**Kick-off: six-axis industrial robot arm, 10 kg**

Machine shops and small integrators ask us for an arm that loads lathes, empties parts drawers and feeds conveyors. They choose from a catalogue by payload and reach, then by price. We want a six-axis, floor-standing arm with its mounting plates and a two-finger gripper. It is a mid-priced product: cost matters, but not ahead of accuracy and uptime. Plan for 600 a year.

What it must do:
- Carry 10 kg at the tool face, gripper included, centred up to 150 mm beyond that face.
- Reach at least 1.1 m from the base axis to the wrist centre, and turn at least 300° on its base.
- Move the three main joints at 180°/s or more and the wrist joints at 270°/s or more.
- Repeat within ±0.05 mm.
- Hold position when power fails.
- Catch the loaded arm at full speed on mechanical stops on the three main joints. Stops may be renewed afterwards.
- Grip oily steel parts 10 to 18 mm thick, up to 1.5 kg, and keep hold if the air fails.

What it must fit:
- Tool face to ISO 9409-1-31.5.
- Our six-channel control cabinet: 400 V three-phase, 3 kW average. Shop air at 6 bar.
- A floor area of 750 × 750 mm, and 350 kg complete with plates.
- Shops at 5 to 45 °C with coolant splash and dust: IP54.

Cells get moved, so a fork truck must be able to pick the arm up at its foot. A customer's fitter must be able to change cables and belts without cutting a wire.

We have machining, turning, gear cutting, sheet metal, welding, moulding, painting and electronics assembly in house or nearby, with foundries, forges, spring makers and drive suppliers on call.

# The design

**What the load asks of each joint**

I start with the arm stretched level. I set 610 mm from shoulder to elbow and 660 mm from elbow to wrist, which gives 1,270 mm of reach. The tool face lies 80 mm past the wrist, so the payload's centre can be 1.5 m from the shoulder. My mass estimates are 17 kg for the link arm, 9 for the elbow, 9.5 for the forearm and 2 for the hand. The payload asks 98 N × 1.5 m = 147 N m of the shoulder, and the arm's own weight brings that to about 380 N m. The elbow needs about 140 N m. Axes 4 and 5 each need 98 N × 0.23 m plus the hand, about 24 N m.

| Axis | Motor, N m | Ratio | Reducer limit, N m | Joint rating, N m | Speed, °/s |
|---|---|---|---|---|---|
| 1 | 4 | 120 | 490 | 400 | 220 |
| 2 | 5.5 | 120 | 600 | 560 | 180 |
| 3 | 2.4 | 100 | 245 | 200 | 270 |
| 4 | 0.46 | 91 | 39 | 29 | 381 |
| 5 | 0.64 | 100 | 34 | 34 | 311 |
| 6 | 0.64 | 60 | 16 | 16 | 492 |

At 6,000 rpm every motor is fast enough; the tightest is axis 4, at 396°/s. Each has a spring-applied brake. The shoulder's holds 9 N m × 120 = 1,080 N m against the 380.

**Where the shoulder stands**

Setting the shoulder 150 mm ahead of the base axis would add reach and let the arm dip lower in front. But it would hang about 47 kg of arm and payload 150 mm farther out, which is 69 N m more tilt on the base bearing. The reach is already there, so the shoulder goes straight above the base axis, 450 mm over the foot. The price is that the link arm would meet the lashing loops 38.9° below level, so I limit it to 34° below level, ahead and behind.

The link arm ends in a fork round the elbow. A one-sided link would fold farther, but it would push the forearm sideways by about half of each body, some 100 mm. In the fork the wrist stays in the plane of the base axis. One cheek carries the reducer and the other only passes cables. The driven cheek therefore takes the whole elbow. I estimate 45 MPa in its ring at peak torque, against a fatigue limit near 60; that has to be tested.

**Drives and the ±0.05 mm**

A planetary unit with 3 arcminutes of play would let the wrist float 1.1 mm at 1,270 mm. I choose cycloidal reducers for axes 1 to 3, which also stand shocks, and flat strain wave units for the wrist.

An in-line motor on axis 1 would block the cable way. So the motor stands 84 mm off centre and drives a hollow 40 to 1 reducer through a 21 to 63 gear pair. Motors 2 and 3 plug straight into their reducers.

A motor on the axis 5 centreline would end 29 + 31 + 88 = 148 mm from the middle of a forearm whose cover is 92 mm out. Both 60 mm wrist motors therefore lie across the forearm and drive by toothed belts. Axis 6 goes on through mitre gears in the hand, with shims to set their mesh.

The axis 4 unit carries the whole forearm. That is about 100 N m of static tilt, on a crossed roller bearing ordered for 450.

**Castings at 600 a year**

Milled from solid, the link arm would need a billet of 815 × 220 × 200 mm, about 97 kg, for a link that weighs 17 kg even with its reducers' housings. Die casting can't form the closed hollows. Sand casting round cores suits the number. It asks for 1.5° of draft and 2.5 mm of machining stock, and the seats are bored afterwards.

Base and column are ductile iron, because their weight does not have to be swung up. Link arm, elbow, forearm and the six cast covers are A356. Mounting plates are laser-cut S235. Shafts, bushes and the tool flange are turned.

**Stopping a runaway**

At 210°/s the stretched arm (about 43 kg m²) would bring about 290 J to the shoulder stop, and the motor's rotor some 80 J more. So the shoulder's drive is limited to 180°/s, which leaves 370 × (180/210)² = 272 J. If the drive still pushes, its peak of 1,400 N m and the arm's 380, at 118 mm, add 15 kN × 8.1 mm = 122 J. Each polyurethane buffer takes these 394 J in 8.1 mm at 12 kN/mm, with 97 kN at the end. At the elbow, about 140 J with the rotor, and 32 J from 450 and 140 N m at 158 mm, take 8.5 mm at 4.8 kN/mm. The buffers have 9.5 and 10.7 mm before the links can touch anything else, except for a cover screw's washer at the elbow. One degree more range each way would leave them 7.5 and 8, too little at both joints.

On the base, a soft S355 pin of 24 mm, with a buffer bush round its tip, stands in the way of a hard dog on the column. The drive's peak of 900 N m at 112 mm is 8 kN. On 58 mm of pin that gives 343 MPa, right at yield, and the pin's lean puts the load a little higher still, so it may take a slight set. A full-speed hit bends the pin, and it is then renewed. But at 220°/s the arm brings 317 J, and the fully yielding pin's 14 kN is only 6 above the drive's push. That takes over 50 mm of bending on 58 mm of pin, so it needs a thicker pin; even 180°/s would take about 35 mm.

**Cables, air and the gripper**

The cables rise through axis 1, cross the shoulder and elbow in the undriven cheeks, and pass through axis 4. They are clamped on each side of these joints. I split them into an arm set and a wrist set, which unplug from each other on a bracket in the elbow. A hatch in the elbow's neck reaches the axis 4 belt, its tension screws and the motor plugs.

Lip seals close the shoulder and the elbow, and gaskets the covers, except the one under the foot. Air runs through a swivel on axis 5 and a pipe on axis 6.

A spring shuts the gripper and air opens it, so it holds without air. A 1.5 kg part at 2 g needs 30 N, and a friction grip should hold twice the need, 60 N. A spring of 45 N/mm, which a 45 mm bore could open, would hold only 40. So the spring has 68 N/mm and the bore is 55 mm. Fully open, the spring pushes 68 N/mm × 17 mm = 1,156 N; the bore at 6 bar gives 1,425 N. On a 20 mm bar the toggles leave about 330 N a jaw, or 300 after friction. With a friction coefficient of 0.1, two jaws hold 60 N.

The links are loaded most when the gripper is shut: 680 N / 2 / sin 21° = 940 N for each finger's pair. That is about 80 MPa in their eyes and 285 MPa of bending in the hardened 4 mm pins. The S355 links yield at 355 MPa, the pins of 60 HRC far above that. The tie screws stand round the bore on a 65 mm circle, in a body of 74 mm.

**Building it**

The axis 1 reducer goes into the base from below and the column onto it. The link arm gets both its reducers on the bench, slides between the column's cheeks, is centred by a bush and then bolted. The elbow follows in the same way, then the axis 4 drive, forearm, hand, wrist motors, panel and covers. Plates and gripper come last.

**Check against the brief**

- Payload 10 kg at 150 mm: met at rest by every joint's torque rating; the tightest is axis 4, 24 of 29 N m. Hard acceleration and the tilt on the wrist's bearings are to be tested.
- Reach: met, 1,270 mm against 1,100. Base turn: met, 340° against 300°.
- Speeds: met, at least 180°/s on the main joints with the slower shoulder and 311°/s at the wrist, against 180 and 270.
- Repeatability: to be tested. The gear pair on axis 1 has 0.16 mm of backlash, which is 0.16 / 63 / 40 × 1,350 = 0.086 mm at the tool face, or ±0.043. That leaves almost nothing for the rest unless the point is approached from one side. The reducers' lost motion comes on top: the supplier must state it, and the gear pair needs less backlash if the total passes ±0.05.
- Holding without power: met by the brakes, also with 300 N m against 140 at the elbow, and 45 and 130 against 24 on axes 4 and 5.
- Stops: the base pin falls short on paper. Buffer travel is met on paper, with 8.1 of 9.5 mm used at the shoulder and 8.5 of 10.7 at the elbow, drives still pushing. Whether reducers and castings bear the buffers' 97 and 41 kN must be worked out; if not, the buffers must be longer and softer. All to be tested. Of the two joints with buffers, the shoulder is the more doubtful, and its reducer must be checked after a hit.
- Gripper: 10 to 18 mm met on paper, as the jaws take 7 to 20; 1.5 kg met on paper, 60 N against a need of 30; friction to be tested.
- Tool face: met in diameters and holes; the 4 mm depth of its recess is to be checked against the standard.
- Floor area: met, 630 × 640 mm of 750 × 750. Mass: met on paper, 322 of 350 kg on the data sheet; my sum by links is nearer 280, so the first arm must be weighed.
- Supply: the motors add up to 5.9 kW, so the 3 kW average is to be tested on a real cycle.
- IP54 and 5 to 45 °C: to be tested, once the cover under the foot has a gasket too.
- Fork truck: met on paper, under the adapter plate. The connector box stands 168 mm out, across the line of two loops whose openings run from 120 to 192 mm, so tines can't pass through, and slung so low the arm could tip. So the loops only take lashings, and the riser bars are 60 mm tall and 406 mm apart: tines up to 45 mm thick pass between them once the anchor bolts are out. Stretched level without a load, the arm's 380 − 147 = 233 N m shift the centre of the 280 kg by 85 mm. Tines set 190 mm out to each side, and right through under the plate, hold that. The centre lies at most about 200 mm above them.
- Cable and belt changes: met, by plugs, screws and covers. The short data lead is soldered to its socket and is changed with it.
- Price: not costed; parts and labour at 600 a year must be added up before release.

Three more weak spots stay open. The cables bend to about 19 to 20 mm radius at the first three joints, a little tight; they need wider loops, or a flex life proven at that radius. The axis 1 gear flanks are left as hobbed and hardened, and must be ground if the backlash has to shrink. Late in the elbow buffer's travel, a cover screw's washer can graze the link arm, so its seat must go deeper.

design.py (build123d, millimetres) builds the pieces and their assembly, and ends with product, the parts list, where each made piece names the folder of its shop programs. Its other words: bodies: what moves as one, the first standing still; joins: how the copies of a body hold; joints: a tree, each at 0 in the pose drawn; stops: copies that meet at the end of a range; loops: pins that close a linkage; couples: gears, screws, belts and cables; springs: their two ends; order: each copy with the way it comes from, and how far; show: about six seconds of the product at work; stands: false if it is held, hung or bolted down; mounted: what a wall, door or bench holds; yearly: how many are made in a year; spec: the ratings, loads, sizes and flows of such a product; drives: what moves each axis; tools: tool points with their payload; harnesses: wires and cables with their ends, holds and runs, cut to length; tolerances: datums, sizes and fits that matter, by piece. Part 1 of 5:

FILE: design.py
"""Six-axis industrial robot arm, 10 kg, with its mounting plates, fork frames and a pneumatic gripper."""
import math
from bisect import bisect
from collections import namedtuple
from functools import cache
from itertools import accumulate

from build123d import *


# ---------------------------------------------------------------- axes
FOOT_Z = 105  # the robot's foot above the floor
SHOULDER, LINK, OFFSET, REACH, HAND = 450, 610, 20, 660, 80
SWING, LIFT, ELBOW = 18.8, 41.5, 53
TILT = 90 + LIFT - ELBOW
TOOL_TURN = 45
LIMITS = {"A1": (-170, 170), "A2": (-214, 34), "A3": (-136, 155), "A4": (-185, 185), "A5": (-120, 120), "A6": (-350, 350)}
OVERRUN, A3_CRUSH = {"A2": 0.3, "A3": 0.5}, 4  # degrees from a limit to its buffer, and on from there while the buffer gives
ZEROS = {"A2": -90, "A3": 90, "A5": 90}  # where an axis's gauge finds its notch; the others at 0
DRAFT, STOCK, LEAD_IN = 1.5, 2.5, 0.5
GASKET_SHEET, GASKET, FOAM_SHEET, FOAM = 0.5, 0.4, 1.5, 1  # rubber and foam gaskets, as cut and as screwed down
SLIP, PRESS = 0.08, 0.02  # on the diameter: the play of large spigots, the interference of bearing seats and pins
PITCH = {3: 0.5, 4: 0.7, 5: 0.8, 6: 1, 8: 1.25, 10: 1.5, 12: 1.75, 16: 2}
CLEAR = {3: 3.4, 4: 4.5, 5: 5.5, 6: 6.6, 8: 9, 10: 11, 12: 13.5, 16: 17.5}
HEAD = {3: (5.5, 2.5), 4: (7, 3), 5: (8.5, 4), 6: (10, 5), 8: (13, 6), 10: (16, 8), 12: (18, 10), 16: (24, 14)}  # ISO 4762: head, key
BUFFERS = {"A2": (63, 25, 10), "A3": (35, 20, 8)}  # polyurethane end stops of 12 and 4.8 kN/mm: diameter, height, stud
BUFFER_STUD, GAUGE, GAUGE_L, PORT, PORT_PITCH, ACCESS = 10, 5, 8, 8, 1, 12  # stud length; thread and length of a zero gauge; grease ports; holes that a rubber plug shuts

# ---------------------------------------------------------------- plates and fork frames
FLOOR_PLATE, ADAPTER_PLATE, RISER = (630, 640, 25), (540, 516, 20), (530, 50, 60)  # a fork truck's tines pass between the riser bars
RISER_X, RISER_Y = 248, 228
LOOP, LOOP_WALL, LOOP_X, LOOP_Y = (92, 80, 50), 4, 232, 156
FRAME_T = 12

# ---------------------------------------------------------------- base: z from the foot
FOOT, FOOT_T, BASE_H, DRUM_R, CONE_R = (334, 307), 33, 196, 108, 150
BOX_W, BOX_H, BOX_FACE, PANEL_T = 244, 103, -168, 4
HOOD_W, HOOD_X = 156, 162
HOOD_BEVEL = [(86, 117), (50, 162), (86, 162)]  # its roof falls away to both sides: y, z
A1_SEAT, A1_FLANGE, A1_UNDER, A1_FACE, A1_INPUT = 178, 160, 139, 200, 136  # levels of the hollow reducer
A1_OD, A1_BODY, A1_CARRIER = 190, 156, 130
MODULE, PINION_Z, WHEEL_Z, BACKLASH = 2, 21, 63, 0.08
A1_MOTOR_X = MODULE * (PINION_Z + WHEEL_Z) / 2
CASE_Z, CASE_FLOOR, TEETH_Z, TEETH_W = 109, 118, 120, 14  # gear case
COVER_SEAT, COVER_T = 6, 2  # floor cover
A1_ZERO, STOP_ANGLE, PORT_ANGLE = 90, 15, 120  # from +x: the arm at A1's zero; the end stop and the grease ports
STOP_D, STOP_DEPTH, STOP_FREE, STOP_LEAN, STOP_BOSS = 24, 38, 58, 15, 54  # the pin, its length in the base and from there to the dog's axis, its lean toward the column
STOP_TIP, STOP_BORE, STOP_STEP, STOP_H = 18, 17.5, 38, 34  # its tip carries the buffer bush
STOP_R, DOG_Z, DOG_T = 112, 225, 12  # where the dog's blade meets it, at 170.5 degrees each way

# ---------------------------------------------------------------- column: origin on A2, x ahead, the cable cheek toward -y
NECK = [(-259, 91, 91, 2), (-225, 86, 86, 2), (-185, 81, 82, 2), (-145, 80, 86, 2.1), (-105, 82, 96, 2.3), (-70, 84, 105, 2.7), (-30, 82, 106, 3)]
NECK_ROOM = [(-231, 68, 68, 2), (-185, 63, 68, 2.05), (-145, 63, 76.5, 2.3), (-105, 66, 77.5, 3.1), (-60, 66, 77, 3.6)]
HUB_R, HUB_HALF, CHEEK_NEAR, CHEEK_FAR = 110, 45.5, -47.5, 48.5
BARREL = [(0, -108), (81, -108, 20), (104, -87, 40), (HUB_R, -50), (112, 0), (HUB_R, 52), (105, 104), (0, 110)]
SADDLE, SADDLE_R = [(-135, -195), (0, -103.5), (135, -195), (135, 135), (-135, 135)], 25
COLUMN_FOOT, CAP_SEAT, DOME_SEAT, CAP_D, DOME_D = -253, -88, 88, 205, 213
A2_FACE, A2_MOTOR_Y = 46.5, 64.5

# ---------------------------------------------------------------- link arm: origin on A2, x to A3; rows are x, half height, near half width, fullness, far half width, far fullness
# The far cheek alone carries the elbow, so its back is arched over the fork's root
LINK_ROWS = [(40, 80, 42, 5, 42), (100, 74, 43, 5, 43), (170, 66, 45, 4.6, 45), (260, 61, 50, 4.4, 54, 3.6), (360, 62, 62, 4.2, 78, 2.6),
             (450, 68, 79, 4.2, 99, 2.5), (530, 83, 91, 4.4, 104, 3.8), (LINK, 95, 96, 5, 104)]
LINK_WALL, FORK_HALF, FORK_ROOT, FORK_SLANT, NOSE_HALF = 8.5, 56, 410, 7, 19
FORK_LINING = 4  # the slot's wall is that much thicker in the far cheek
BUFFER_PAD = [(70, 60.5), (164, 49.5), (194, 58), (70, 80)]  # the wall is 17 thick where it meets an A2 buffer
FOREARM_SWEEP = [(0, 150), (55, 150), (67.5, 171), (76, 222), (80, 270), (84, 400), (0, 400)]  # the room that the forearm turns in: radius, x from A3
SIDE_X, SIDE_Y, SIDE_SLOPE = 350, -53, 5  # where the long cover's seat begins, and how it leans
A3_FACE, A3_MOTOR_Y, A3_CLOCK, A3_GAUGE_Y, A3_CAP_SEAT, A3_CAP_D = 54, 40, 45, 76, 82, 170

# ---------------------------------------------------------------- elbow housing and forearm: x from A3
ELBOW_R, ELBOW_FRONT, A4_SEAT = 94, 152, 172
SEAM = (66, 53.5, 2.6)
ELBOW_ROWS = [(10, 56, 49, 3), (60, 65, 52, 2.8), (110, 67, 53.5, 2.6), (ELBOW_FRONT + 6, *SEAM)]
FOREARM_BACK, FOREARM_WALL, BULKHEAD, SIDE_SEAT, SIDE_START = 173.5, 6, 209, 47, 197
FOREARM_ROWS = [(168, 66, 52.5, 2.55, 52.5), (215, 68, 63, 3.3, 63), (280, 70, 69, 3.5, 70), (400, 71, 70, 3.6, 73), (500, 70, 70, 3.7, 81),
                (580, 60, 70, 4, 90), (REACH, 48, 70, 5, 92)]
WRIST_HALF, WRIST_ROOT = 38, 605
BELT_PITCH, BELT_W, BELT_LINE = 3, 9, 0.38  # HTD 3M: the cords lie 0.38 outside the pulley
BELTS = {"A4": (40, 22, 55), "A5": (40, 32, 120), "A6": (30, 25, 194)}  # teeth: driven pulley, motor pulley, belt
A4_BELT_X, A5_BELT_Y, A6_BELT_Y = 160, 65, -58

# ---------------------------------------------------------------- hand: origin at the wrist centre, x to the flange
HAND_R, HAND_HALF, HAND_FRONT = 43, 36.5, 74
A5_FACE, A6_FACE = 29, 67  # the reducers' output faces
MITRE_M, MITRE_Z, MITRE_FRONT, MITRE_BACK = 1.25, 24, 11.5, 27
SHIM, BEARING_FLOAT = 0.5, 1  # a shim behind each mitre gear is picked to set the mesh; the A5 unit places the hand, whose other bearing is free to slide
SHAFT_D, FLAT = 10, 0.8
STEM_D, STEM_THREAD, STEM_SEAL = 8, 12, (12.2, 1.15)  # the air stem's thread, and the recess for the O-ring under its collar
PIPE_D, PIPE_BORE, PIPE_LAND, PIPE_TIP, GEAR_FLOOR, PIPE_END = 5, 2.4, 4, 9, 9, HAND - 6  # the air pipe stands on the floor of the gear room

# ---------------------------------------------------------------- gripper: z from the flange
GRIP_ADAPTER, GRIP_D, GRIP_BORE, GRIP_JOINT, CLEVIS_D, CLEVIS_END, CLEVIS_SLOT = 16, 74, 55, 46, 40, 146, 12.4
FINGER_T, PIVOT, TAIL, ROD_PIN, TIP = 12, (11, 135), (15.5, 93), 99, 210
TOGGLE = math.hypot(TAIL[0], TAIL[1] - ROD_PIN)
STROKE = (0, 7)  # from shut to open

# ---------------------------------------------------------------- bought drive units
# Short motors and flat reducers, built to the robot maker's order: stock units of these ratings are larger than the links. Their sizes are estimates
Motor = namedtuple("Motor", "square pcd screw pilot flange body body_end brake brake_end cap length shaft nose socket")
MOTORS = {"A1": Motor(130, 145, 8, 70, 11, 124, 56, 100, 82, 52, 98, 25, 20, (59, -69)),
          "A2": Motor(130, 145, 8, 70, 11, 124, 58, 100, 83, 52, 98, 19, 46, (69, -46)),
          "A3": Motor(90, 100, 6, 50, 9, 88, 43, 76, 64, 44, 78, 14, 38, (50, -28)),
          "A4": Motor(42, 48, 3, 26, 4.5, 41, 66, 39, 91, 34, 102, 8, 18, (23, -90)),
          "Wrist": Motor(60, 70, 4, 40, 7, 59, 48, 54, 74, 36, 88, 11, 17, (33, -62))}
SPLINES = {"A2": 22, "A3": 18}  # splined length of the shafts that plug into a reducer
Cycloid = namedtuple("Cycloid", "od body pcd count screw seat flange length carrier carrier_pcd carrier_count carrier_screw bush shaft seal")
CYCLOIDS = {"A2": Cycloid(183, 152, 168, 16, 8, 19.5, 18, 62.5, 130, 104, 12, 10, 50, 19, 35),
            "A3": Cycloid(133, 110, 122, 12, 6, 14, 14, 54, 90, 68, 8, 8, 36, 14, 26)}
Wave = namedtuple("Wave", "od pcd count screw front flange seat rear length output output_pcd output_count output_screw hub hub_pcd bore")
WAVES = {25: Wave(100, 92, 12, 4, 82, 8, 28, 62, 35, 75, 52, 12, 4, 34, 27.5, 21),
         20: Wave(78, 70.5, 12, 3, 63, 18, 24, 56, 31, 56, 48, 12, 4, 34, 27.5, 21),
         17: Wave(68, 61.5, 8, 3, 55, 8, 14, 52, 27, 53, 46.5, 8, 3, 30, 23.5, 17)}
# Forearm, wrist and payload put up to 340 N m on the A4 unit. The whole width of its flange is the ring of a crossed roller bearing (18 kN, 24 kN static: 900 N m)
A4_RACE, A4_SUNK = -16, 4.5  # the raceway's level under the output face, and how deep the screws' heads lie in that ring
BUNDLES = {"base": 15, "link": 13, "fairlead": 16, "forearm": 10, "hose": 4}  # what the cable clamps close on; the bundle turns freely in the fairlead
BOARD, BOARD_AT, MEMORY, MEMORY_AT, BOARD_T, STANDOFF = (84, 62), (42, 52), (20, 44), (-90, 52), 1.6, 10


# ---------------------------------------------------------------- sketching and lofting aids
def on_x(x, way=1, z=0):
    """A plane square to X that looks along way; its own x is the piece's z."""
    return Plane((x, 0, z), x_dir=(0, 0, 1), z_dir=(way, 0, 0))


def on_y(y, way=1, x=0):
    """A plane square to Y that looks along way; its own x is the piece's x."""
    return Plane((x, y, 0), x_dir=(1, 0, 0), z_dir=(0, way, 0))


def on_z(z, way=1, x=0):
    return Plane((x, 0, z), x_dir=(1, 0, 0), z_dir=(0, 0, way))


def polar(r, angle):
    return r * math.cos(math.radians(angle)), r * math.sin(math.radians(angle))


def radial(r, angle, z):
    """A plane that looks away from the z axis."""
    return Plane((*polar(r, angle), z), x_dir=(0, 0, 1), z_dir=(*polar(1, angle), 0))


def ring(pcd, count, start=0):
    return [polar(pcd / 2, start + 360 * k / count) for k in range(count)]


def pairs(*points):
    """The points, with their mirror images about the first axis."""
    return [(u, s * v) for u, v in points for s in ((1, -1) if v else (1,))]


def corners(u, v):
    return [(u, v), (-u, v), (-u, -v), (u, -v)]


def oblong(u0, u1, v0, v1, r=0):
    return [(u0, v0, r), (u1, v0, r), (u1, v1, r), (u0, v1, r)]


def both_halves(half):
    """An outline from its upper half."""
    return [*half, *((p[0], -p[1], *p[2:]) for p in half[::-1] if p[1])]


def outline(points, plane=Plane.XY):
    """A face through corners (u, v) or (u, v, radius)."""
    spots, stops, edges = [Vector(p[0], p[1]) for p in points], [], []
    for k, p in enumerate(points):
        at = spots[k]
        a, b = (spots[k - 1] - at).normalized(), (spots[(k + 1) % len(spots)] - at).normalized()
        r, half = p[2] if len(p) > 2 else 0, math.radians(a.get_angle(b)) / 2
        stops.append((at + a * (r / math.tan(half)), at + (a + b).normalized() * (r / math.sin(half) - r), at + b * (r / math.tan(half))) if r else (at,))
    for here, after in zip(stops, stops[1:] + stops[:1]):
        if len(here) == 3:
            edges.append(Edge.make_three_point_arc(*here))
        if (after[0] - here[-1]).length > 1e-6:
            edges.append(Edge.make_line(here[-1], after[0]))
    face = Face(Wire(edges))
    return plane * (face if face.normal_at().Z > 0 else -face)


def turned(profile, plane=Plane.XY):
    """A half section of (radius, height) corners, revolved about the plane's normal."""
    return plane * Solid.revolve(outline(profile, Plane.XZ), 360, Axis.Z)


def inset(points, by):
    """The outline, moved inward all round."""
    spots, moved = [Vector(p[0], p[1]) for p in points], []
    hand = math.copysign(1, sum(a.cross(b).Z for a, b in zip(spots, spots[1:] + spots[:1])))
    for k, p in enumerate(points):
        a, b = (spots[k] - spots[k - 1]).normalized(), (spots[(k + 1) % len(spots)] - spots[k]).normalized()
        at = spots[k] + Vector(0, 0, hand).cross(a + b) * (by / (1 + a.dot(b)))
        moved.append((at.X, at.Y, p[2] - by * math.copysign(1, hand * a.cross(b).Z) if len(p) > 2 and p[2] else 0))
    return moved


def prism(points, plane, height, draft=0):
    """An outline that rises from the plane, and narrows by the draft."""
    if not draft:
        return Solid.extrude(outline(points, plane), plane.z_dir * height)
    top = outline(inset(points, height * math.tan(math.radians(draft))), plane.offset(height))
    return Solid.make_loft([outline(points, plane).outer_wire(), top.outer_wire()], ruled=True)


def crowned(points, near, far):
    """An outline in x and z that reaches from y = near to far, with draft both ways from the parting."""
    slope = math.tan(math.radians(DRAFT))
    return Solid.make_loft([outline(inset(points, abs(y) * slope), on_y(y, -1)).outer_wire() for y in (near, 0, far)], ruled=True)


def rod(d, plane, height, at=(0, 0), draft=0):
    """A round boss that rises from the plane, and narrows by the draft."""
    foot = Plane(plane.from_local_coords(at), x_dir=plane.x_dir, z_dir=plane.z_dir)
    return Solid.make_cone(d / 2, d / 2 - height * math.tan(math.radians(draft)), height, foot) if draft else Solid.make_cylinder(d / 2, height, foot)


def sleeve(bore, d, z0, z1, edge=0):
    """The half section of a plain ring."""
    rim = [(d / 2 - edge, z0), (d / 2, z0 + edge), (d / 2, z1 - edge), (d / 2 - edge, z1)] if edge else [(d / 2, z0), (d / 2, z1)]
    return [(bore / 2, z0), *rim, (bore / 2, z1)]


def centre_hole(z):
    """The end of a half section that runs on the tailstock."""
    return [(1.15, z), (0, z - 2)]


def oval(x, high, near, near_n, far=None, far_n=None):
    """A link's section at x, by half height, half widths and fullness: 2 an ellipse, 5 nearly square. Both sides lean in from the parting at y = 0."""
    edges = []
    for side, wide, n in ((1, far or near, far_n or near_n), (-1, near, near_n)):
        lean = min(math.tan(math.radians(DRAFT)) * wide, 0.3 * high)
        turns = [k * math.pi / 400 for k in range(401)]
        rise = [math.sin(t) ** (2 / n) if 0 < k < 400 else 0 for k, t in enumerate(turns)]
        fine = [(side * wide * r, (high - lean * r) * math.copysign(abs(math.cos(t)) ** (2 / n), math.cos(t))) for t, r in zip(turns, rise)]
        run = [0, *accumulate(map(math.dist, fine, fine[1:]))]
        spots = [(bisect(run, s := run[-1] * k / 12) - 1, s) for k in range(1, 12)]
        points = [fine[0], *([a + (b - a) * (s - run[i]) / (run[i + 1] - run[i]) for a, b in zip(fine[i], fine[i + 1])] for i, s in spots), fine[-1]]
        ways = [Vector(0, way * side * wide, -lean).normalized() * (run[-1] / 12) for way in (1, -1)]
        edges.append(Edge.make_spline([Vector(x, *p) for p in points], ways, parameters=list(range(13)), scale=False))
    return Wire(edges)


def lofted(rows, wall=0, count=14, nose=False):
    """A smooth body along X through the rows, taken at even steps. wall: the room inside it. nose: it ends round about the last row."""
    rows = [(r[0], r[1] - wall, r[2] - wall, r[3], r[4 if len(r) > 4 else 2] - wall, r[5 if len(r) > 5 else 3]) for r in rows]
    if nose:
        x, high, near, n, far, _ = rows[-1]
        rows += [(x + high * f, high * math.sqrt(1 - f * f), near * (1 - f ** n) ** (1 / n), full := n - (n - 2.8) * f * f, far * (1 - f ** n) ** (1 / n), full)
                 for f in (0.2, 0.4, 0.58, 0.74, 0.86, 0.94, 0.98, 0.995)]
    steps = [math.hypot(b[0] - a[0], max(abs(b[1] - a[1]), abs(b[2] - a[2]))) for a, b in zip(rows, rows[1:])]
    rates = [[(v - u) / h for u, v in zip(a, b)] for a, b, h in zip(rows, rows[1:], steps)]
    slopes = [rates[0], *([2 * p * q / (p + q) if p * q > 0 else 0 for p, q in zip(a, b)] for a, b in zip(rates, rates[1:])), rates[-1]]
    sections = []
    for i in range(count):
        s, k = i * sum(steps) / (count - 1), 0
        while k < len(steps) - 1 and s > steps[k]:
            s, k = s - steps[k], k + 1
        t, h = s / steps[k], steps[k]
        sections.append(oval(*((1 + 2 * t) * (1 - t) ** 2 * a + t * (1 - t) ** 2 * h * p + t * t * (3 - 2 * t) * b + t * t * (t - 1) * h * q
                               for a, b, p, q in zip(rows[k], rows[k + 1], slopes[k], slopes[k + 1]))))
    return Solid.make_loft(sections)


# ---------------------------------------------------------------- machined features
# The plane of a feature looks toward the tool. "face" (open), "seat" (walled) and "back" (reached through a bore) lie on the plane, and clear
# depth above it; "bore" (H7, with a lead-in), "hole", "blind", "ream" and "tap" go depth into the metal, and "tap through" comes out behind.
Cut = namedtuple("Cut", "kind plane size depth at fine", defaults=[((0, 0),), 0])


def pitch_of(cut):
    return cut.fine or PITCH[cut.size]


def pilot_drill(cut):
    """Diameter and full depth of the hole under a thread or a reamed fit."""
    if cut.kind == "ream":
        return round(cut.size - 0.2, 1) if cut.size < 13 else round(cut.size) - 0.25, cut.depth + 1
    return cut.size - pitch_of(cut), cut.depth + (2 * pitch_of(cut) if cut.kind == "tap" else 0)


def cutter(cut):
    """The room that a feature takes out of a piece, at each of its places."""
    if isinstance(cut.size, list):
        tool = prism(cut.size, Plane.XY, cut.depth)
    elif cut.kind in ("face", "seat", "back"):
        tool = rod(cut.size, Plane.XY, cut.depth)
    elif cut.kind == "bore":
        r = cut.size / 2
        tool = turned([(0, 0.2), (r + LEAD_IN + 0.2, 0.2), (r, -LEAD_IN), (r, -cut.depth), (0, -cut.depth)])
    elif cut.kind in ("tap", "ream"):
        r, (core, deep) = cut.size / 2, pilot_drill(cut)
        tool = turned([(0, 0.2), (r, 0.2), (r, -cut.depth), (core / 2, -cut.depth), (core / 2, -deep), (0, -deep - 0.18 * core)])
    elif cut.kind == "blind":
        tool = turned([(0, 0.2), (cut.size / 2, 0.2), (cut.size / 2, -cut.depth), (0, -cut.depth - 0.3 * cut.size)])
    else:
        tool = rod(cut.size, on_z(-cut.depth), cut.depth + 0.2)
    return [cut.plane.location * Pos(*at) * tool for at in cut.at]


def cutters(cuts):
    return [solid for cut in cuts.values() for solid in cutter(cut)]


def threads(cuts):
    """The tapped holes among the features."""
    return [{"male": False, "d": c.size, "pitch": pitch_of(c), "from": c.plane.from_local_coords((*at, 0)), "to": c.plane.from_local_coords((*at, -c.depth))}
            for c in cuts.values() if c.kind.startswith("tap") for at in c.at]


def stud(d, length, fine=0):
    return [{"male": True, "d": d, "pitch": fine or PITCH[d], "from": [0, 0, 0], "to": [0, 0, -length]}]


def sunk(name, plane, screw, seat, at, d=None, high=40):
    """Screw holes that come out on the plane, with the heads' seats at that height above it."""
    return {f"{name} seats": Cut("seat", plane.offset(seat), d or HEAD[screw][0] + 1, high, at), f"{name} holes": Cut("hole", plane.offset(seat), CLEAR[screw], seat + 0.5, at)}


def notch(plane, at=(0, 0)):
    """The cone that a zero gauge's plunger drops into."""
    return {"zero notch": Cut("blind", plane, 3, 0.5, [at])}


def ports(plane, depth, at=((0, 0),)):
    return {"grease ports": Cut("tap through", plane, PORT, depth, at, PORT_PITCH)}


def buffer_seat(name, link, at, lean):
    """The plane under a buffer. Its face meets the skin of a link that stands at link; at: x and z of that spot, lean: the skin's slope there."""
    return Plane(link * Pos(at[0], 0, at[1]) * Rot(0, lean + 180 * (at[1] > 0), 0) * Pos(0, 0, -BUFFERS[name][1]))


def buffer_studs(seats, kind, depth):
    return {f"buffer {k}": Cut(kind, plane, BUFFERS[name][2], depth) for k, (name, plane) in enumerate(seats, 1)}


# ---------------------------------------------------------------- plates and fork frames
RISER_SCREWS, FOOT_BOLTS, FOOT_DOWELS = corners(RISER_X, RISER_Y), corners(148, 99), [(-157, 0), (100, 135)]
JACKS, FRAME_SCREWS = pairs((-222, 292), (0, 292), (222, 292)), pairs((136, 134), (155, 134))
FLOOR_CUTS = {"anchors": Cut("hole", on_z(FLOOR_PLATE[2]), 17.5, 26, corners(292, 297) + corners(292, 98)),
              "risers": Cut("tap through", on_z(FLOOR_PLATE[2]), 12, 25, RISER_SCREWS),
              "levelling screws": Cut("tap through", on_z(FLOOR_PLATE[2]), 16, 25, JACKS)}
RISER_CUTS = {"screws": Cut("hole", on_z(RISER[2]), CLEAR[12], RISER[2] + 1, [(RISER_X, 0), (-RISER_X, 0)])}
ADAPTER_PLATE_CUTS = {"foot bolts": Cut("tap through", on_z(ADAPTER_PLATE[2]), 16, 20, FOOT_BOLTS), "dowels": Cut("ream", on_z(ADAPTER_PLATE[2]), 10 - PRESS, 21, FOOT_DOWELS)}
COUNTERSINK = 27  # ISO 10642 M12
FRAME = both_halves([(170, 116, 4), (125.5, 116, 3), (125.5, 202, 6), (284, 202, 6), (284, 110, 3), (270, 104, 3)])


def make_floor_plate():
    with BuildPart() as plate:
        with BuildSketch():
            RectangleRounded(*FLOOR_PLATE[:2], 20)
        extrude(amount=FLOOR_PLATE[2])
        add(cutters(FLOOR_CUTS), mode=Mode.SUBTRACT)
    return plate.part


def make_riser_bar():
    with BuildPart() as bar:
        Box(*RISER, align=(Align.CENTER, Align.CENTER, Align.MIN))
        add(cutters(RISER_CUTS), mode=Mode.SUBTRACT)
    return bar.part


def make_adapter_plate():
    with BuildPart() as plate:
        with BuildSketch():
            RectangleRounded(*ADAPTER_PLATE[:2], 15)
        extrude(amount=ADAPTER_PLATE[2])
        with Locations(on_z(ADAPTER_PLATE[2])), Locations(*RISER_SCREWS):
            CounterSinkHole(CLEAR[12] / 2, COUNTERSINK / 2, counter_sink_angle=90)
        add(cutters(ADAPTER_PLATE_CUTS), mode=Mode.SUBTRACT)
    return plate.part


def make_fork_frame():
    with BuildPart() as frame:
        extrude(outline(FRAME), FRAME_T)
        with Locations(*FRAME_SCREWS):
            Hole(CLEAR[10] / 2)
    return frame.part


def make_fork_loop():
    with BuildPart() as loop:
        with BuildSketch(Plane.YZ):
            RectangleRounded(*LOOP[1:], 2 * LOOP_WALL)
            RectangleRounded(LOOP[1] - 2 * LOOP_WALL, LOOP[2] - 2 * LOOP_WALL, LOOP_WALL, mode=Mode.SUBTRACT)
        extrude(amount=LOOP[0] / 2, both=True)
    return loop.part


# ---------------------------------------------------------------- base
BASE_MOUTH = both_halves([(-99, 99, 60), (60, 99, 20), (100, 69, 20), (152, 69, 12)])
FLOOR_COVER = both_halves([(-116, 116, 70), (64, 116, 20), (106, 83, 20), (161, 83, 12)])
FLOOR_SCREWS = pairs((-108, 0), (-40, 108), (55, 108), (128, 76))
BOX_WINDOW, PANEL_SCREWS = oblong(-104, 104, 16, 88, 8), [(x, z) for x in (-112, -38, 38, 112) for z in (9, 95)]
A1_CASE_RING, A1_CARRIER_RING, SLEEVE_RING = ring(172, 12, 15), ring(104, 9), ring(66, 4, 45)
BASE_TOOLING = [*FOOT_DOWELS, (-100, 135)]  # they hold the casting on the machine, and vent the dowel holes
BREATHER_AT, BOX_SCREWS, A1_GAUGE_R = (16, -132), [(68, -155), (-68, -155)], 83
STOP_PLANE = Plane(Rot(0, 0, STOP_ANGLE) * Pos(STOP_R, 0, DOG_Z) * Rot(0, -STOP_LEAN, 0) * Pos(0, 0, -STOP_FREE))
STOP_AT, STOP_ROOT, STOP_TOP = polar(131, STOP_ANGLE), 122, 174  # the boss under the stop pin goes through the hood's roof
A1_PORTS = {"in": CASE_FLOOR + 7, "out": A1_FLANGE + 8}  # levels: grease is pumped in at the gears, and comes out at the reducer's bearing
PORT_PADS = [radial(DRUM_R - 2, PORT_ANGLE, z) for z in A1_PORTS.values()]
A1_LEAD_IN = 1.5  # under the reducer's bore, for its O-ring
BASE_CUTS = {"foot": Cut("face", on_z(0, -1), oblong(-180, 180, -185, 185), 8),
             "cover recess": Cut("seat", on_z(COVER_SEAT, -1), inset(FLOOR_COVER, -1), COVER_SEAT + 1),
             "cover screws": Cut("tap", on_z(COVER_SEAT, -1), 5, 10, [at for at in FLOOR_SCREWS if at[1] < 100]),
             "cover screws under the box": Cut("tap through", on_z(COVER_SEAT, -1), 5, 14.5, [at for at in FLOOR_SCREWS if at[1] > 100]),
             "foot bolts": Cut("hole", on_z(0, -1), CLEAR[16], FOOT_T + 3, FOOT_BOLTS),
             "dowels": Cut("ream", on_z(0, -1), 10, 13, [(x, -y) for x, y in FOOT_DOWELS]),
             "tooling holes": Cut("hole", on_z(0, -1), 6, FOOT_T + 3, [(x, -y) for x, y in BASE_TOOLING]),
             "top": Cut("face", on_z(BASE_H), 2 * DRUM_R, 5),
             "reducer bore": Cut("bore", on_z(BASE_H), A1_BODY, 23),
             "reducer seat": Cut("back", on_z(A1_SEAT, -1), A1_OD + 3, 4),
             "reducer screws": Cut("tap through", on_z(BASE_H), 8, 18.5, A1_CASE_RING),
             "frame seats": Cut("seat", on_z(FOOT_T), oblong(-30, 30, -42, 42, 11), 5, corners(154.5, 126)),
             "frame screws": Cut("tap", on_z(FOOT_T), 10, 21, FRAME_SCREWS + [(-x, y) for x, y in FRAME_SCREWS]),
             "breather seat": Cut("seat", on_z(BOX_H - 1), 28, 3, [BREATHER_AT]),
             "breather": Cut("tap through", on_z(BOX_H - 1), 12, 16, [BREATHER_AT]),
             "box screws": Cut("tap", on_z(BOX_H), 4, 8, BOX_SCREWS),
             "stop seat": Cut("seat", STOP_PLANE, STOP_D + 6, 12),
             "stop pin": Cut("ream", STOP_PLANE, STOP_D - PRESS, STOP_DEPTH),
             **notch(on_z(BASE_H), polar(A1_GAUGE_R, A1_ZERO)),
             **{f"port pad {k}": Cut("seat", plane, 20, 8) for k, plane in enumerate(PORT_PADS, 1)},
             **{f"port access {k}": Cut("hole", plane, ACCESS, 9) for k, plane in enumerate(PORT_PADS, 1)},
             "panel face": Cut("face", on_y(BOX_FACE, -1), oblong(-130, 130, -10, 110), 8),
             "panel screws": Cut("tap", on_y(BOX_FACE, -1), 5, 10, PANEL_SCREWS)}


def hood_bevels(wall=0):
    return [prism([(side * y, z) for y, z, _ in inset(HOOD_BEVEL, -wall)], Plane.YZ, HOOD_X + 10) for side in (1, -1)]


@cache
def base_skin():
    with BuildPart() as base:
        add(turned([(0, 0), (CONE_R, 0), (CONE_R - 1, FOOT_T + 1), (DRUM_R + 1, 116, 30), (DRUM_R - 1, 184, 10), (91, BASE_H + STOCK), (0, BASE_H + STOCK)]))
        with BuildSketch(on_z(-STOCK)):
            RectangleRounded(*FOOT, 14)
        extrude(amount=FOOT_T + 2 * STOCK, taper=DRAFT)
        box = prism(oblong(-BOX_W / 2, BOX_W / 2, BOX_FACE - 5, -40, 8), on_z(-STOCK), BOX_H + STOCK, DRAFT)
        add(box.fillet(4, box.edges().group_by(Axis.Z)[-1]))
        hood = prism(oblong(30, HOOD_X + 2, -HOOD_W / 2 - 3, HOOD_W / 2 + 3, 12), on_z(0), 160, DRAFT)
        add(hood - prism([(0, 153), (120, 153, 20), (180, 119), (180, 170), (0, 170)], on_y(100, -1), 200) - hood_bevels())
        add(rod(STOP_BOSS, on_z(STOP_ROOT), STOP_TOP - STOP_ROOT, STOP_AT, DRAFT))
    return base.part


@cache
def base_room():
    with BuildPart() as room:
        add(turned([(0, 20), (123, 20, 5), (123, FOOT_T + 1, 20), (98.5, 103, 20), (98.5, A1_SEAT - STOCK, 1.5), (75, A1_SEAT - STOCK), (74, BASE_H + 30), (0, BASE_H + 30)]))
        add(prism(BASE_MOUTH, on_z(22, -1), 57, DRAFT))
        add(prism([(40, 17), (170, 17), (170, 115), (118, 144, 12), (40, 144)], on_y(80, -1), 160) & (prism(oblong(20, 152.6, -69.6, 69.6, 10), on_z(0), 150) - hood_bevels(9)))
        add(prism(BOX_WINDOW, on_y(-55, -1), 130))
        add(prism(oblong(102, 190, 7, 110, 26), on_z(STOP_ROOT), 40) - rod(70, on_z(0, 1, A1_MOTOR_X), BASE_H), mode=Mode.SUBTRACT)  # solid round the stop pin, and clear of the gear case
    return room.part


def make_base():
    with BuildPart() as base:
        add(base_skin())
        add(base_room(), mode=Mode.SUBTRACT)
        for feature in BASE_CUTS.values():
            add(cutter(feature), mode=Mode.SUBTRACT)
        add(rod(A1_BODY, on_z(A1_SEAT + A1_LEAD_IN, -1), A1_LEAD_IN, draft=-30), mode=Mode.SUBTRACT)
    return base.part


STOP_PIN = [(0, -STOP_DEPTH), (STOP_D / 2 - 0.5, -STOP_DEPTH), (STOP_D / 2, 2 - STOP_DEPTH), (STOP_D / 2, STOP_STEP), (STOP_TIP / 2, STOP_STEP), (STOP_TIP / 2, STOP_STEP + STOP_H - 1),
            (STOP_TIP / 2 - 1, STOP_STEP + STOP_H), (0, STOP_STEP + STOP_H)]


def make_a1_stop_pin():
    return make_turned(STOP_PIN)


def make_floor_cover():
    with BuildPart() as cover:
        extrude(outline(FLOOR_COVER), COVER_T)
        with Locations(*FLOOR_SCREWS):
            Hole(CLEAR[5] / 2)
    return cover.part


PANEL = oblong(-119, 119, 1.5, 102, 4)
SOCKETS = {"Motor": ((-56, 56), 40, 32), "Data": ((-19, 32), 28, 20)}  # place, flange, body
AIR_AT, SOCKET_DEPTH = (94, 29), 14
INSERT_D, INSERT_NOSE, INSERT_DEPTH, INSERT_THREAD, INSERT_PITCH = 28, 10, 18, 7, 1  # the power socket's crimp insert comes on the cable set, and its ring nut holds it in the shell
PANEL_EARTH = (-20, 68)  # on its back
SOCKET_SCREWS = [(at[0] + u, at[1] + v) for at, flange, _ in SOCKETS.values() for u, v in corners(flange / 2 - 3.5, flange / 2 - 3.5)]
BOARD_HOLES, MEMORY_HOLES = corners(BOARD[0] / 2 - 4, BOARD[1] / 2 - 4), pairs((0, MEMORY[1] / 2 - 4))
STANDOFFS = [(at[0] + u, at[1] + v) for at, holes in ((BOARD_AT, BOARD_HOLES), (MEMORY_AT, MEMORY_HOLES)) for u, v in holes]
PANEL_CUTS = {"socket screws": Cut("tap through", on_z(PANEL_T), 3, PANEL_T, SOCKET_SCREWS), "air": Cut("tap through", on_z(PANEL_T), 12, PANEL_T, [AIR_AT]),
              "earth": Cut("tap through", on_z(PANEL_T), 5, PANEL_T, [PANEL_EARTH]), "standoffs": Cut("hole", on_z(PANEL_T), 4.2, PANEL_T + 1, STANDOFFS)}


def make_connector_panel():
    with BuildPart() as panel:
        extrude(outline(PANEL), PANEL_T)
        with Locations(*PANEL_SCREWS):
            Hole(CLEAR[5] / 2)
        for at, _, body in SOCKETS.values():
            with Locations(at):
                Hole(body / 2 + 0.25)
        add(cutters(PANEL_CUTS), mode=Mode.SUBTRACT)
    return panel.part


def make_panel_gasket():
    with BuildPart() as gasket:
        extrude(outline(PANEL) - outline(BOX_WINDOW), GASKET_SHEET)
        with Locations(*PANEL_SCREWS):
            Hole(CLEAR[5] / 2)
    return gasket.part


def make_board(size, holes):
    with BuildPart() as board:
        with BuildSketch():
            Rectangle(*size)
            with Locations(*holes):
                Circle(1.6, mode=Mode.SUBTRACT)
        extrude(amount=BOARD_T)
    return board.part


def make_resolver_board():
    return make_board(BOARD, BOARD_HOLES)


def make_memory_board():
    return make_board(MEMORY, MEMORY_HOLES)


# ---------------------------------------------------------------- A1 gearing
CASE_RING, WHEEL_RING, POST_AT = pairs(polar(72, 35), polar(72, 85), polar(72, 150)), ring(62, 6), (-17, -73)
CASE_EARTHS = [(-43, -61), (-56, -50)]  # for the arm's cable set, and for the panel's strap
A1_MOTOR_RING = [(A1_MOTOR_X + u, v) for u, v in ring(MOTORS["A1"].pcd, 4, 45)]
CASE_CUTS = {"motor face": Cut("face", on_z(CASE_Z, -1), oblong(-95, 160, -95, 95), 5),
             "motor pilot": Cut("bore", on_z(CASE_Z, -1, A1_MOTOR_X), MOTORS["A1"].pilot, 3.5),
             "pinion room": Cut("seat", on_z(TEETH_Z + TEETH_W + 1.5, -1, A1_MOTOR_X), 50, 24),
             "motor screws": Cut("tap through", on_z(CASE_Z, -1), 8, 11, A1_MOTOR_RING),
             **sunk("case screw", on_z(A1_UNDER, -1), 6, 23, CASE_RING, high=8),
             "clamp post": Cut("tap", on_z(CASE_Z, -1), 5, 10, [(POST_AT[0], -POST_AT[1])]),
             "earth": Cut("tap", on_z(CASE_Z, -1), 5, 10, [(x, -y) for x, y in CASE_EARTHS]),
             **ports(radial(84.5, PORT_ANGLE, A1_PORTS["in"]), 18),
             "rim": Cut("face", on_z(A1_UNDER + 3), 180, 5),
             "reducer pilot": Cut("bore", on_z(A1_UNDER + 3), A1_BODY, 3),
             "gear room": Cut("seat", on_z(CASE_FLOOR), 134, 22),
             "seal seat": Cut("bore", on_z(CASE_FLOOR), 65, 7),
             "hub way": Cut("seat", on_z(CASE_Z - 1), 54, 4)}


@cache
def gear_case_skin():
    under = on_z(CASE_Z - STOCK)
    with BuildPart() as case:
        add(rod(170, under, A1_UNDER + 3 - CASE_Z + 2 * STOCK, draft=DRAFT))
        add(prism(oblong(20, 149, -65, 65, 14), under, 10 + STOCK, DRAFT))
        add(rod(64, under, A1_UNDER + 1 - CASE_Z + STOCK, (A1_MOTOR_X, 0), DRAFT))
        add(turned([(0, CASE_FLOOR + STOCK), (63, CASE_FLOOR + STOCK, 3), (64.5, 150), (0, 150)]), mode=Mode.SUBTRACT)
    return case.part


def make_gear_case():
    with BuildPart() as case:
        add(gear_case_skin())
        add(cutters(CASE_CUTS), mode=Mode.SUBTRACT)
    return case.part


def tooth_half(module, teeth, r, backlash):
    """Half the angle that a 20 degree involute tooth takes at radius r."""
    involute = lambda a: math.tan(a) - a
    pitch_r, pressure = module * teeth / 2, math.radians(20)
    return math.degrees((math.pi * module / 2 - backlash) / (2 * pitch_r) + involute(pressure) - involute(math.acos(min(1, pitch_r * math.cos(pressure) / r))))


def spur(teeth, plane):
    pitch_r = MODULE * teeth / 2
    root, tip = pitch_r - 1.25 * MODULE, pitch_r + MODULE
    start, edges = max(root, pitch_r * math.cos(math.radians(20))), []
    spot = lambda k, side, r: Vector(polar(r, 360 * k / teeth + side * tooth_half(MODULE, teeth, r, BACKLASH)))
    for k in range(teeth):
        for side in (-1, 1):
            edges.append(Edge.make_three_point_arc(*(spot(k, side, r) for r in (start, pitch_r, tip))))
            if start > root:
                edges.append(Edge.make_line(spot(k, side, root), spot(k, side, start)))
        edges += [Edge.make_line(spot(k, -1, tip), spot(k, 1, tip)), Edge.make_line(spot(k, 1, root), spot(k + 1, -1, root))]
    face = Face(Wire(edges))
    return plane * (face if face.normal_at().Z > 0 else -face)


WHEEL_END = CASE_Z + 1.5  # clear of the motor's flange, which reaches under the hub
WHEEL_HUB = [(20, WHEEL_END), (24, WHEEL_END), (25, WHEEL_END + 1.5), (25, TEETH_Z), (42, TEETH_Z), (42, A1_INPUT + 2), (38.5, A1_INPUT + 2), (38, A1_INPUT + 1.5), (38, A1_INPUT), (20, A1_INPUT)]
WHEEL_CUTS = sunk("screw", on_z(A1_INPUT, -1), 5, 8, WHEEL_RING, high=8.5)
KEY_W, KEY_L, KEYWAY_TO = 6, 14, 12.3  # DIN 6885 for a 19 mm shaft
# The pinion slides over the key, and a screw in the shaft's end clamps it against the shoulder, so no fitting force reaches the motor's bearings
PINION_BORE, PINION_PLAY, PINION_HUB_D, PINION_HUB_L = 19, 0.02, 32, 7  # H7 on the motor's g6 shaft end
END_SCREW, END_THREAD, END_SINK = 6, 16, 13.6  # centre hole DIN 332 D M6, countersink for ISO 10642 M6
END_RECESS, END_WASHER_T, END_GAP = 26, 5, 0.5  # the washer lies in the pinion's face, and stays clear of the shaft's end
END_SEAT = CASE_Z + MOTORS["A1"].nose + END_GAP - TEETH_Z
PINION_HUB = [(PINION_BORE / 2, LEAD_IN - PINION_HUB_L), (PINION_BORE / 2 + LEAD_IN, -PINION_HUB_L), (PINION_HUB_D / 2 - LEAD_IN, -PINION_HUB_L), (PINION_HUB_D / 2, LEAD_IN - PINION_HUB_L),
              (PINION_HUB_D / 2, 0, 0.8), (PINION_HUB_D / 2 + 1, 0), (PINION_HUB_D / 2 + 1, TEETH_W), (END_RECESS / 2 + LEAD_IN, TEETH_W), (END_RECESS / 2, TEETH_W - LEAD_IN),
              (END_RECESS / 2, END_SEAT, 0.5), (PINION_BORE / 2 + LEAD_IN, END_SEAT), (PINION_BORE / 2, END_SEAT - LEAD_IN)]
END_WASHER = [*sleeve(CLEAR[END_SCREW], END_RECESS - 0.4, 0, END_WASHER_T, LEAD_IN)[:-1], (END_SINK / 2, END_WASHER_T),
              (CLEAR[END_SCREW] / 2, END_WASHER_T - (END_SINK - CLEAR[END_SCREW]) / 2)]
SHAFT_END_CUTS = {"end screw": Cut("tap", on_z(MOTORS["A1"].nose), END_SCREW, END_THREAD)}


def make_centre_gear():
    with BuildPart() as gear:
        extrude(spur(WHEEL_Z, on_z(TEETH_Z)), TEETH_W)
        Hole(30)
        add(turned(WHEEL_HUB))
        add(cutters(WHEEL_CUTS), mode=Mode.SUBTRACT)
    return gear.part


def make_pinion():
    with BuildPart() as pinion:
        extrude(spur(PINION_Z, Plane.XY), TEETH_W)
        Hole(PINION_HUB_D / 2 - 1)
        add(turned(PINION_HUB))
        extrude(outline(oblong(0, KEYWAY_TO, -KEY_W / 2, KEY_W / 2)), TEETH_W, both=True, mode=Mode.SUBTRACT)
    return pinion.part


def make_pinion_washer():
    return make_turned(END_WASHER)


def make_turned(profile, cuts=None):
    with BuildPart() as piece:
        with BuildSketch(Plane.XZ):
            add(outline(profile))
        revolve(axis=Axis.Z)
        if cuts:
            add(cutters(cuts), mode=Mode.SUBTRACT)
    return piece.part


GRIP_BUSH = (28, 14, 30)  # the slit bush is pushed up the sleeve to the lip at its top: its seat's bore and levels
A1_SLEEVE = [(15, -93), (16.5, -95), (17.5, -95), (17.5, 0), (38, 0), (38, 5), (18, 5), (18, 33), (14, 33), (12.5, 31.5), (12.5, GRIP_BUSH[2]), (GRIP_BUSH[0] / 2, GRIP_BUSH[2]),
             (GRIP_BUSH[0] / 2, GRIP_BUSH[1]), (15, GRIP_BUSH[1])]
A1_SLEEVE_CUTS = {"screws": Cut("hole", on_z(5), CLEAR[4], 6, SLEEVE_RING)}


def make_a1_cable_sleeve():
    return make_turned(A1_SLEEVE, A1_SLEEVE_CUTS)


# ---------------------------------------------------------------- column and its covers
CAP_SEATS, DOME_SCREWS = {7.5: pairs(polar(87, 57), polar(87, 123)), 3: pairs(polar(93, 16), polar(93, 164))}, ring(192, 6)  # by the height of their seats
CAP_SCREWS = [at for group in CAP_SEATS.values() for at in group]
A2_CARRIER_RING, A2_CASE_RING = ring(CYCLOIDS["A2"].carrier_pcd, 12), ring(CYCLOIDS["A2"].pcd, 16)
A2_SEAL, A3_SEAL = (130, 150, 7), (120, 140, 7)  # lip seals on the cable side; they run on the guard rings
A2_GUARD_D, A2_GUARD_Y, A3_GUARD_D, A3_GUARD_Y, GUARD_FLANGE, GUARD_T = A2_SEAL[0], -55, A3_SEAL[0], -61, 15, 3
A2_GUARD_SCREWS, A3_GUARD_SCREWS = ring(A2_GUARD_D + 8, 3, 90), ring(A3_GUARD_D + 8, 3)  # none lies where the cables come over the rim
A2_GAUGE_R, A2_NOTCH_ANGLE, A3_GAUGE_R = 81, 11.25, 77  # A2's notch lies between two of the reducer's screws


def slope_plane(a, b, share):
    """A plane on the slope that runs from a to b in x and z, looking to the left of that way."""
    along = (Vector(b[0], 0, b[1]) - Vector(a[0], 0, a[1]))
    return Plane(Vector(a[0], 0, a[1]) + along * share, x_dir=(0, 1, 0), z_dir=along.cross(Vector(0, 1, 0)))

A2_BUFFERS = [("A2", buffer_seat("A2", Rot(0, limit - side * OVERRUN["A2"], 0), (127, side * 70.8), side * 6.9)) for limit, side in zip(LIMITS["A2"], (1, -1))]
BUFFER_POCKET, BUFFER_FLOOR, BUFFER_ROOF = 76, 16, -146  # room to bulge, the iron under it, and the level at which the two floors join
DOG_SEAT, DOG_D, DOG_PIN, DOG_SHANK, DOG_ANGLE = 92, 32, 25, 33, STOP_ANGLE + 180 - A1_ZERO
DOG_PLANE = radial(DOG_SEAT, DOG_ANGLE, DOG_Z - SHOULDER)
GAUGE_LEDGE = [(78, -235, 2), (100, -235, 0), (100, -170, 0), (78, -192, 10)]  # a flat on the neck's front gives the probe its way to the A1 gauge
CHEEK_WALL, CHEEK_CLAMP = on_y(-57, -1), (14, -88)  # the cables are held where they leave the passage in the near cheek
COLUMN_CUTS = {"foot": Cut("face", on_z(COLUMN_FOOT, -1), 200, 8),
               "carrier pilot": Cut("bore", on_z(COLUMN_FOOT, -1), A1_CARRIER, 3),
               "carrier screws": Cut("tap through", on_z(A1_FACE - SHOULDER, -1), 10, 19.5, A1_CARRIER_RING),
               "cap seat": Cut("seat", on_y(CAP_SEAT, -1), CAP_D + 1, 22),
               "cap screws": Cut("tap through", on_y(CAP_SEAT, -1), 6, 10, CAP_SCREWS),
               "guard seat": Cut("seat", on_y(A2_GUARD_Y, -1), A2_GUARD_D + GUARD_FLANGE + 1, 4),
               "guard screws": Cut("tap through", on_y(A2_GUARD_Y, -1), 3, 8, A2_GUARD_SCREWS),
               "guard bore": Cut("bore", on_y(A2_GUARD_Y, -1), A2_GUARD_D, 9),
               "reducer face": Cut("seat", on_y(A2_FACE, -1), A2_GUARD_D - 0.6, 4),
               "dome seat": Cut("seat", on_y(DOME_SEAT), DOME_D + 3, 25),
               "dome screws": Cut("tap through", on_y(DOME_SEAT), 5, 10, DOME_SCREWS),
               "motor face": Cut("seat", on_y(A2_MOTOR_Y), 168, 4),
               "motor pilot": Cut("bore", on_y(A2_MOTOR_Y), MOTORS["A2"].pilot, 3.5),
               "bush bore": Cut("bore", on_y(A2_MOTOR_Y - 3.5), CYCLOIDS["A2"].bush, 18),
               "motor screws": Cut("tap through", on_y(A2_MOTOR_Y), 8, 17, ring(MOTORS["A2"].pcd, 4, 45)),
               **sunk("reducer screw", on_y(A2_FACE), 10, 7.5, A2_CARRIER_RING, high=11),
               "A1 gauge": Cut("tap through", on_z(COLUMN_FOOT, -1), GAUGE, 19, [(A1_GAUGE_R, 0)]),
               "A2 gauge": Cut("tap through", on_y(A2_MOTOR_Y), GAUGE, 17, [polar(A2_GAUGE_R, A2_NOTCH_ANGLE + ZEROS["A2"])]),
               "clamp access": Cut("hole", on_y(CAP_SEAT, -1), ACCESS, 14, [CHEEK_CLAMP]),
               "clamp screw": Cut("tap through", CHEEK_WALL, 5, 10, [CHEEK_CLAMP]),
               "dog seat": Cut("seat", DOG_PLANE, 50, 5),
               "dog": Cut("ream", DOG_PLANE, DOG_PIN, DOG_SHANK + 2),
               **buffer_studs(A2_BUFFERS, "tap through", 18)}


@cache
def column_skin():
    with BuildPart() as column:
        add(turned(BARREL, on_y(0)))
        add(Rot(0, -90, 0) * lofted(NECK))
        add(rod(58, DOG_PLANE.offset(-15), 15 + STOCK, draft=20))
        add([prism([(x, -side * z, r) for x, z, r in GAUGE_LEDGE], on_y(0, side), 60, -DRAFT) for side in (1, -1)], mode=Mode.SUBTRACT)
    return column.part


@cache
def column_gap():
    """The room between the cheeks, in which the link arm swings."""
    with BuildPart() as gap:
        for a, b in zip(SADDLE, SADDLE[1:3]):
            slope = slope_plane(a, b, 0.5)
            add(prism(oblong(CHEEK_NEAR - 1, CHEEK_FAR + 1, 0, 400, SADDLE_R), Plane(slope.origin, x_dir=slope.x_dir, z_dir=-slope.y_dir).offset(-400), 800))
        add(crowned(oblong(SADDLE[0][0], SADDLE[2][0], COLUMN_FOOT, SADDLE[3][1]), CHEEK_NEAR, CHEEK_FAR), mode=Mode.INTERSECT)
        add(turned([(0, CHEEK_NEAR), (HUB_R + 3, CHEEK_NEAR), (HUB_R + 5.5, 0), (HUB_R + 3, CHEEK_FAR), (0, CHEEK_FAR)], on_y(0)))
        add(rod(A2_GUARD_D - 4, on_y(A2_FACE - STOCK), 10, draft=-30), mode=Mode.SUBTRACT)
        add([rod(BUFFER_POCKET, plane, BUFFERS[name][1], draft=-3) for name, plane in A2_BUFFERS])
    return gap.part


@cache
def column_room():
    with BuildPart() as room:
        add(turned([(0, -79), (101, -79, 2), (101, 79, 2), (0, 79)], on_y(0)) - turned([(92, -80), (102, -62), (110, -62), (110, -80)], on_y(0)))
        add(Rot(0, -90, 0) * lofted(NECK_ROOM))
        add([prism(inset(SADDLE, -11), on_y(57, -1), 114), rod(2 * HUB_R + 26, on_y(-57), 114), rod(176, on_y(50), A2_MOTOR_Y + STOCK - 50)], mode=Mode.SUBTRACT)
        add([turned([(0, -BUFFER_FLOOR), (48, -BUFFER_FLOOR, 6), (48, 10), (0, 10)], plane) for _, plane in A2_BUFFERS], mode=Mode.SUBTRACT)
        add(rod(70, on_z(BUFFER_ROOF), 30), mode=Mode.SUBTRACT)
        add(rod(44, DOG_PLANE.offset(-DOG_SHANK - 1), 16, draft=-10), mode=Mode.SUBTRACT)
        add([rod(154, on_y(-70, -1), 50, draft=DRAFT), rod(A2_GUARD_D - 6, on_y(-60), 20), rod(173, on_y(72), 48, draft=DRAFT), rod(82, on_z(-225, -1), 45)])
    return room.part


def make_column():
    with BuildPart() as column:
        add(column_skin())
        add(column_gap(), mode=Mode.SUBTRACT)
        add(column_room(), mode=Mode.SUBTRACT)
        add(cutters(COLUMN_CUTS), mode=Mode.SUBTRACT)
    return column.part


DOG_L = STOP_R + 14 - DOG_SEAT
DOG = [(0, -DOG_SHANK), (DOG_PIN / 2 - 0.5, -DOG_SHANK), (DOG_PIN / 2 + PRESS, 1 - DOG_SHANK), (DOG_PIN / 2 + PRESS, 0), (DOG_D / 2, 0), (DOG_D / 2, DOG_L - 1), (DOG_D / 2 - 1, DOG_L), (0, DOG_L)]
DOG_CUTS = {name: Cut("seat", on_x(-0.5 * way, way), oblong(4, DOG_L + 10, -9, 9, 6.5), DOG_D / 2 + 1, pairs((0, DOG_T / 2 + 9))) for name, way in (("flats", 1), ("flats, far half", -1))}


def make_a1_stop_dog():
    return make_turned(DOG, DOG_CUTS)


CAP_PLANE, DOME_PLANE = on_y(CAP_SEAT - GASKET, -1), on_y(DOME_SEAT + GASKET)
CAP_CUTS = {name: cut for seat, at in CAP_SEATS.items() for name, cut in sunk(f"{seat} mm", CAP_PLANE, 6, seat, at, 20, 18).items()}
CAP_ROOM = [(0, -STOCK), (76, -STOCK), (70.5, 15, 6), (0, 15)]
DOME = [(DOME_D / 2, 0), (106, 17, 12), (71, 63, 60), (40, 81, 40), (0, 81), (0, 76.5), (38, 76.5, 36), (67, 59, 50), (86, 31, 30), (87.5, 0)]
DOME_CUTS = sunk("screw", Plane.XY, 5, 17, DOME_SCREWS, 10, 28)


def cap_crown(stock=0):
    return column_skin() & rod(CAP_D, CAP_PLANE.offset(-stock), 30, draft=DRAFT)


def make_shoulder_cap():
    with BuildPart() as cap:
        add(cap_crown())
        add(turned(CAP_ROOM, CAP_PLANE), mode=Mode.SUBTRACT)
        add(cutters(CAP_CUTS), mode=Mode.SUBTRACT)
    return cap.part


def make_motor_dome():
    return make_turned(DOME, DOME_CUTS)


def make_flat_ring(bore, d, thickness, holes=(), screw=5):
    with BuildPart() as flat:
        with BuildSketch():
            Circle(d / 2)
            Circle(bore / 2, mode=Mode.SUBTRACT)
            if holes:
                with Locations(*holes):
                    Circle(CLEAR[screw] / 2, mode=Mode.SUBTRACT)
        extrude(amount=thickness)
    return flat.part


def make_cap_gasket():
    return make_flat_ring(156, 202, GASKET_SHEET, CAP_SCREWS, 6)


def make_dome_gasket():
    return make_flat_ring(175, DOME_D - 1, GASKET_SHEET, DOME_SCREWS)


def guard(d, length):
    """A ring that is screwed into a cheek's cable opening and bridges the gap to the next link, whose lip seal runs on it."""
    r, land, rim = d / 2, (d - SLIP) / 2, (d + GUARD_FLANGE) / 2
    return [(r - 4, GUARD_T, 2), (rim, GUARD_T), (rim, 0), (land, 0), (land, 1.2 - length), (r - 0.7, -length), (r - 4, -length, 2)]


def guard_cuts(at):
    return {"screws": Cut("hole", on_z(GUARD_T), CLEAR[3], GUARD_T + 1, at)}


def bush(unit, length):
    """Centres a reducer's carrier on its wall; an O-ring outside and the motor shaft's lip seal inside keep the grease in."""
    r, bore, (low, high, deep) = unit.bush / 2 - 0.01, unit.shaft / 2 + 2, BUSH_GROOVE
    return [(bore, -6), (r - 0.5, -6), (r, -5.5), (r, low), (r - deep, low), (r - deep, high), (r, high), (r, length - 0.5), (r - 0.5, length),
            (unit.seal / 2 + 0.5, length), (unit.seal / 2, length - 0.5), (unit.seal / 2, length - 8), (bore, length - 8)]


BUSH_GROOVE = (-4, -2, 1.2)
A2_GUARD, A3_GUARD, A2_BUSH, A3_BUSH = guard(A2_GUARD_D, 15), guard(A3_GUARD_D, 12), bush(CYCLOIDS["A2"], 14.8), bush(CYCLOIDS["A3"], 10.8)
# It closes the opening through which the A2 reducer enters the link's hub, and carries the lip seal; z from the hub's face inward
HUB_MOUTH, HUB_MOUTH_DEPTH = 194, 5
SEAL_RING = [(A2_SEAL[1] / 2 + LEAD_IN, 0), (HUB_MOUTH / 2 + 0.045, 0), (HUB_MOUTH / 2 + 0.045, HUB_MOUTH_DEPTH - LEAD_IN), (HUB_MOUTH / 2 - LEAD_IN, HUB_MOUTH_DEPTH), (82, HUB_MOUTH_DEPTH),
             (80, A2_SEAL[2] + 1.5, 1), (71, A2_SEAL[2] + 1.5, 1), (71, A2_SEAL[2]), (A2_SEAL[1] / 2, A2_SEAL[2]), (A2_SEAL[1] / 2, LEAD_IN)]


def make_a2_seal_ring():
    return make_turned(SEAL_RING)


def make_a2_guard_ring():
    return make_turned(A2_GUARD, guard_cuts(A2_GUARD_SCREWS))


def make_a3_guard_ring():
    return make_turned(A3_GUARD, guard_cuts(A3_GUARD_SCREWS))


def make_a2_centring_bush():
    return make_turned(A2_BUSH)


def make_a3_centring_bush():
    return make_turned(A3_BUSH)


# ---------------------------------------------------------------- link arm and its covers
SIDE = Plane((SIDE_X, SIDE_Y, 0), x_dir=(*polar(1, -SIDE_SLOPE), 0), z_dir=(*polar(1, -90 - SIDE_SLOPE), 0))
SIDE_SCREWS = {2.5: pairs((20, 34), (338, 0)), 5: pairs((311, 57)), 9: pairs((101, 44), (261, 75)), 18: pairs((156, 0), (199, 42))}  # by the height of their seats
SIDE_WINDOW, SIDE_POST = oblong(26, 230, -29, 29, 10), SIDE_SCREWS[18][0]
A3_CAP_SCREWS, A3_CASE_RING, A3_CARRIER_RING = ring(154, 6, 30), ring(CYCLOIDS["A3"].pcd, 12), ring(CYCLOIDS["A3"].carrier_pcd, 8, 22.5)
A2_SEAT, A3_SEAT = A2_FACE - CYCLOIDS["A2"].seat, A3_FACE + CYCLOIDS["A3"].seat
TROUGH, CLAMP_AT, FAIRLEAD_AT, BOND_AT = on_y(-FORK_HALF - 6, -1), (484, 3.5), (524, 1), (482, -18)


def folded(angle):
    """The forearm's frame in the link arm's, with A3 at that angle."""
    return Pos(LINK, 0, 0) * Rot(0, angle, 0) * Pos(0, 0, OFFSET)


A3_BUFFERS = [("A3", buffer_seat("A3", folded(limit - side * OVERRUN["A3"]), (158, side * SEAM[0]), 0)) for limit, side in zip(LIMITS["A3"], (1, -1))]  # they meet the elbow's neck, and can give 10.7 mm; the loaded forearm, its motor's rotor and the drive's push need 8.5
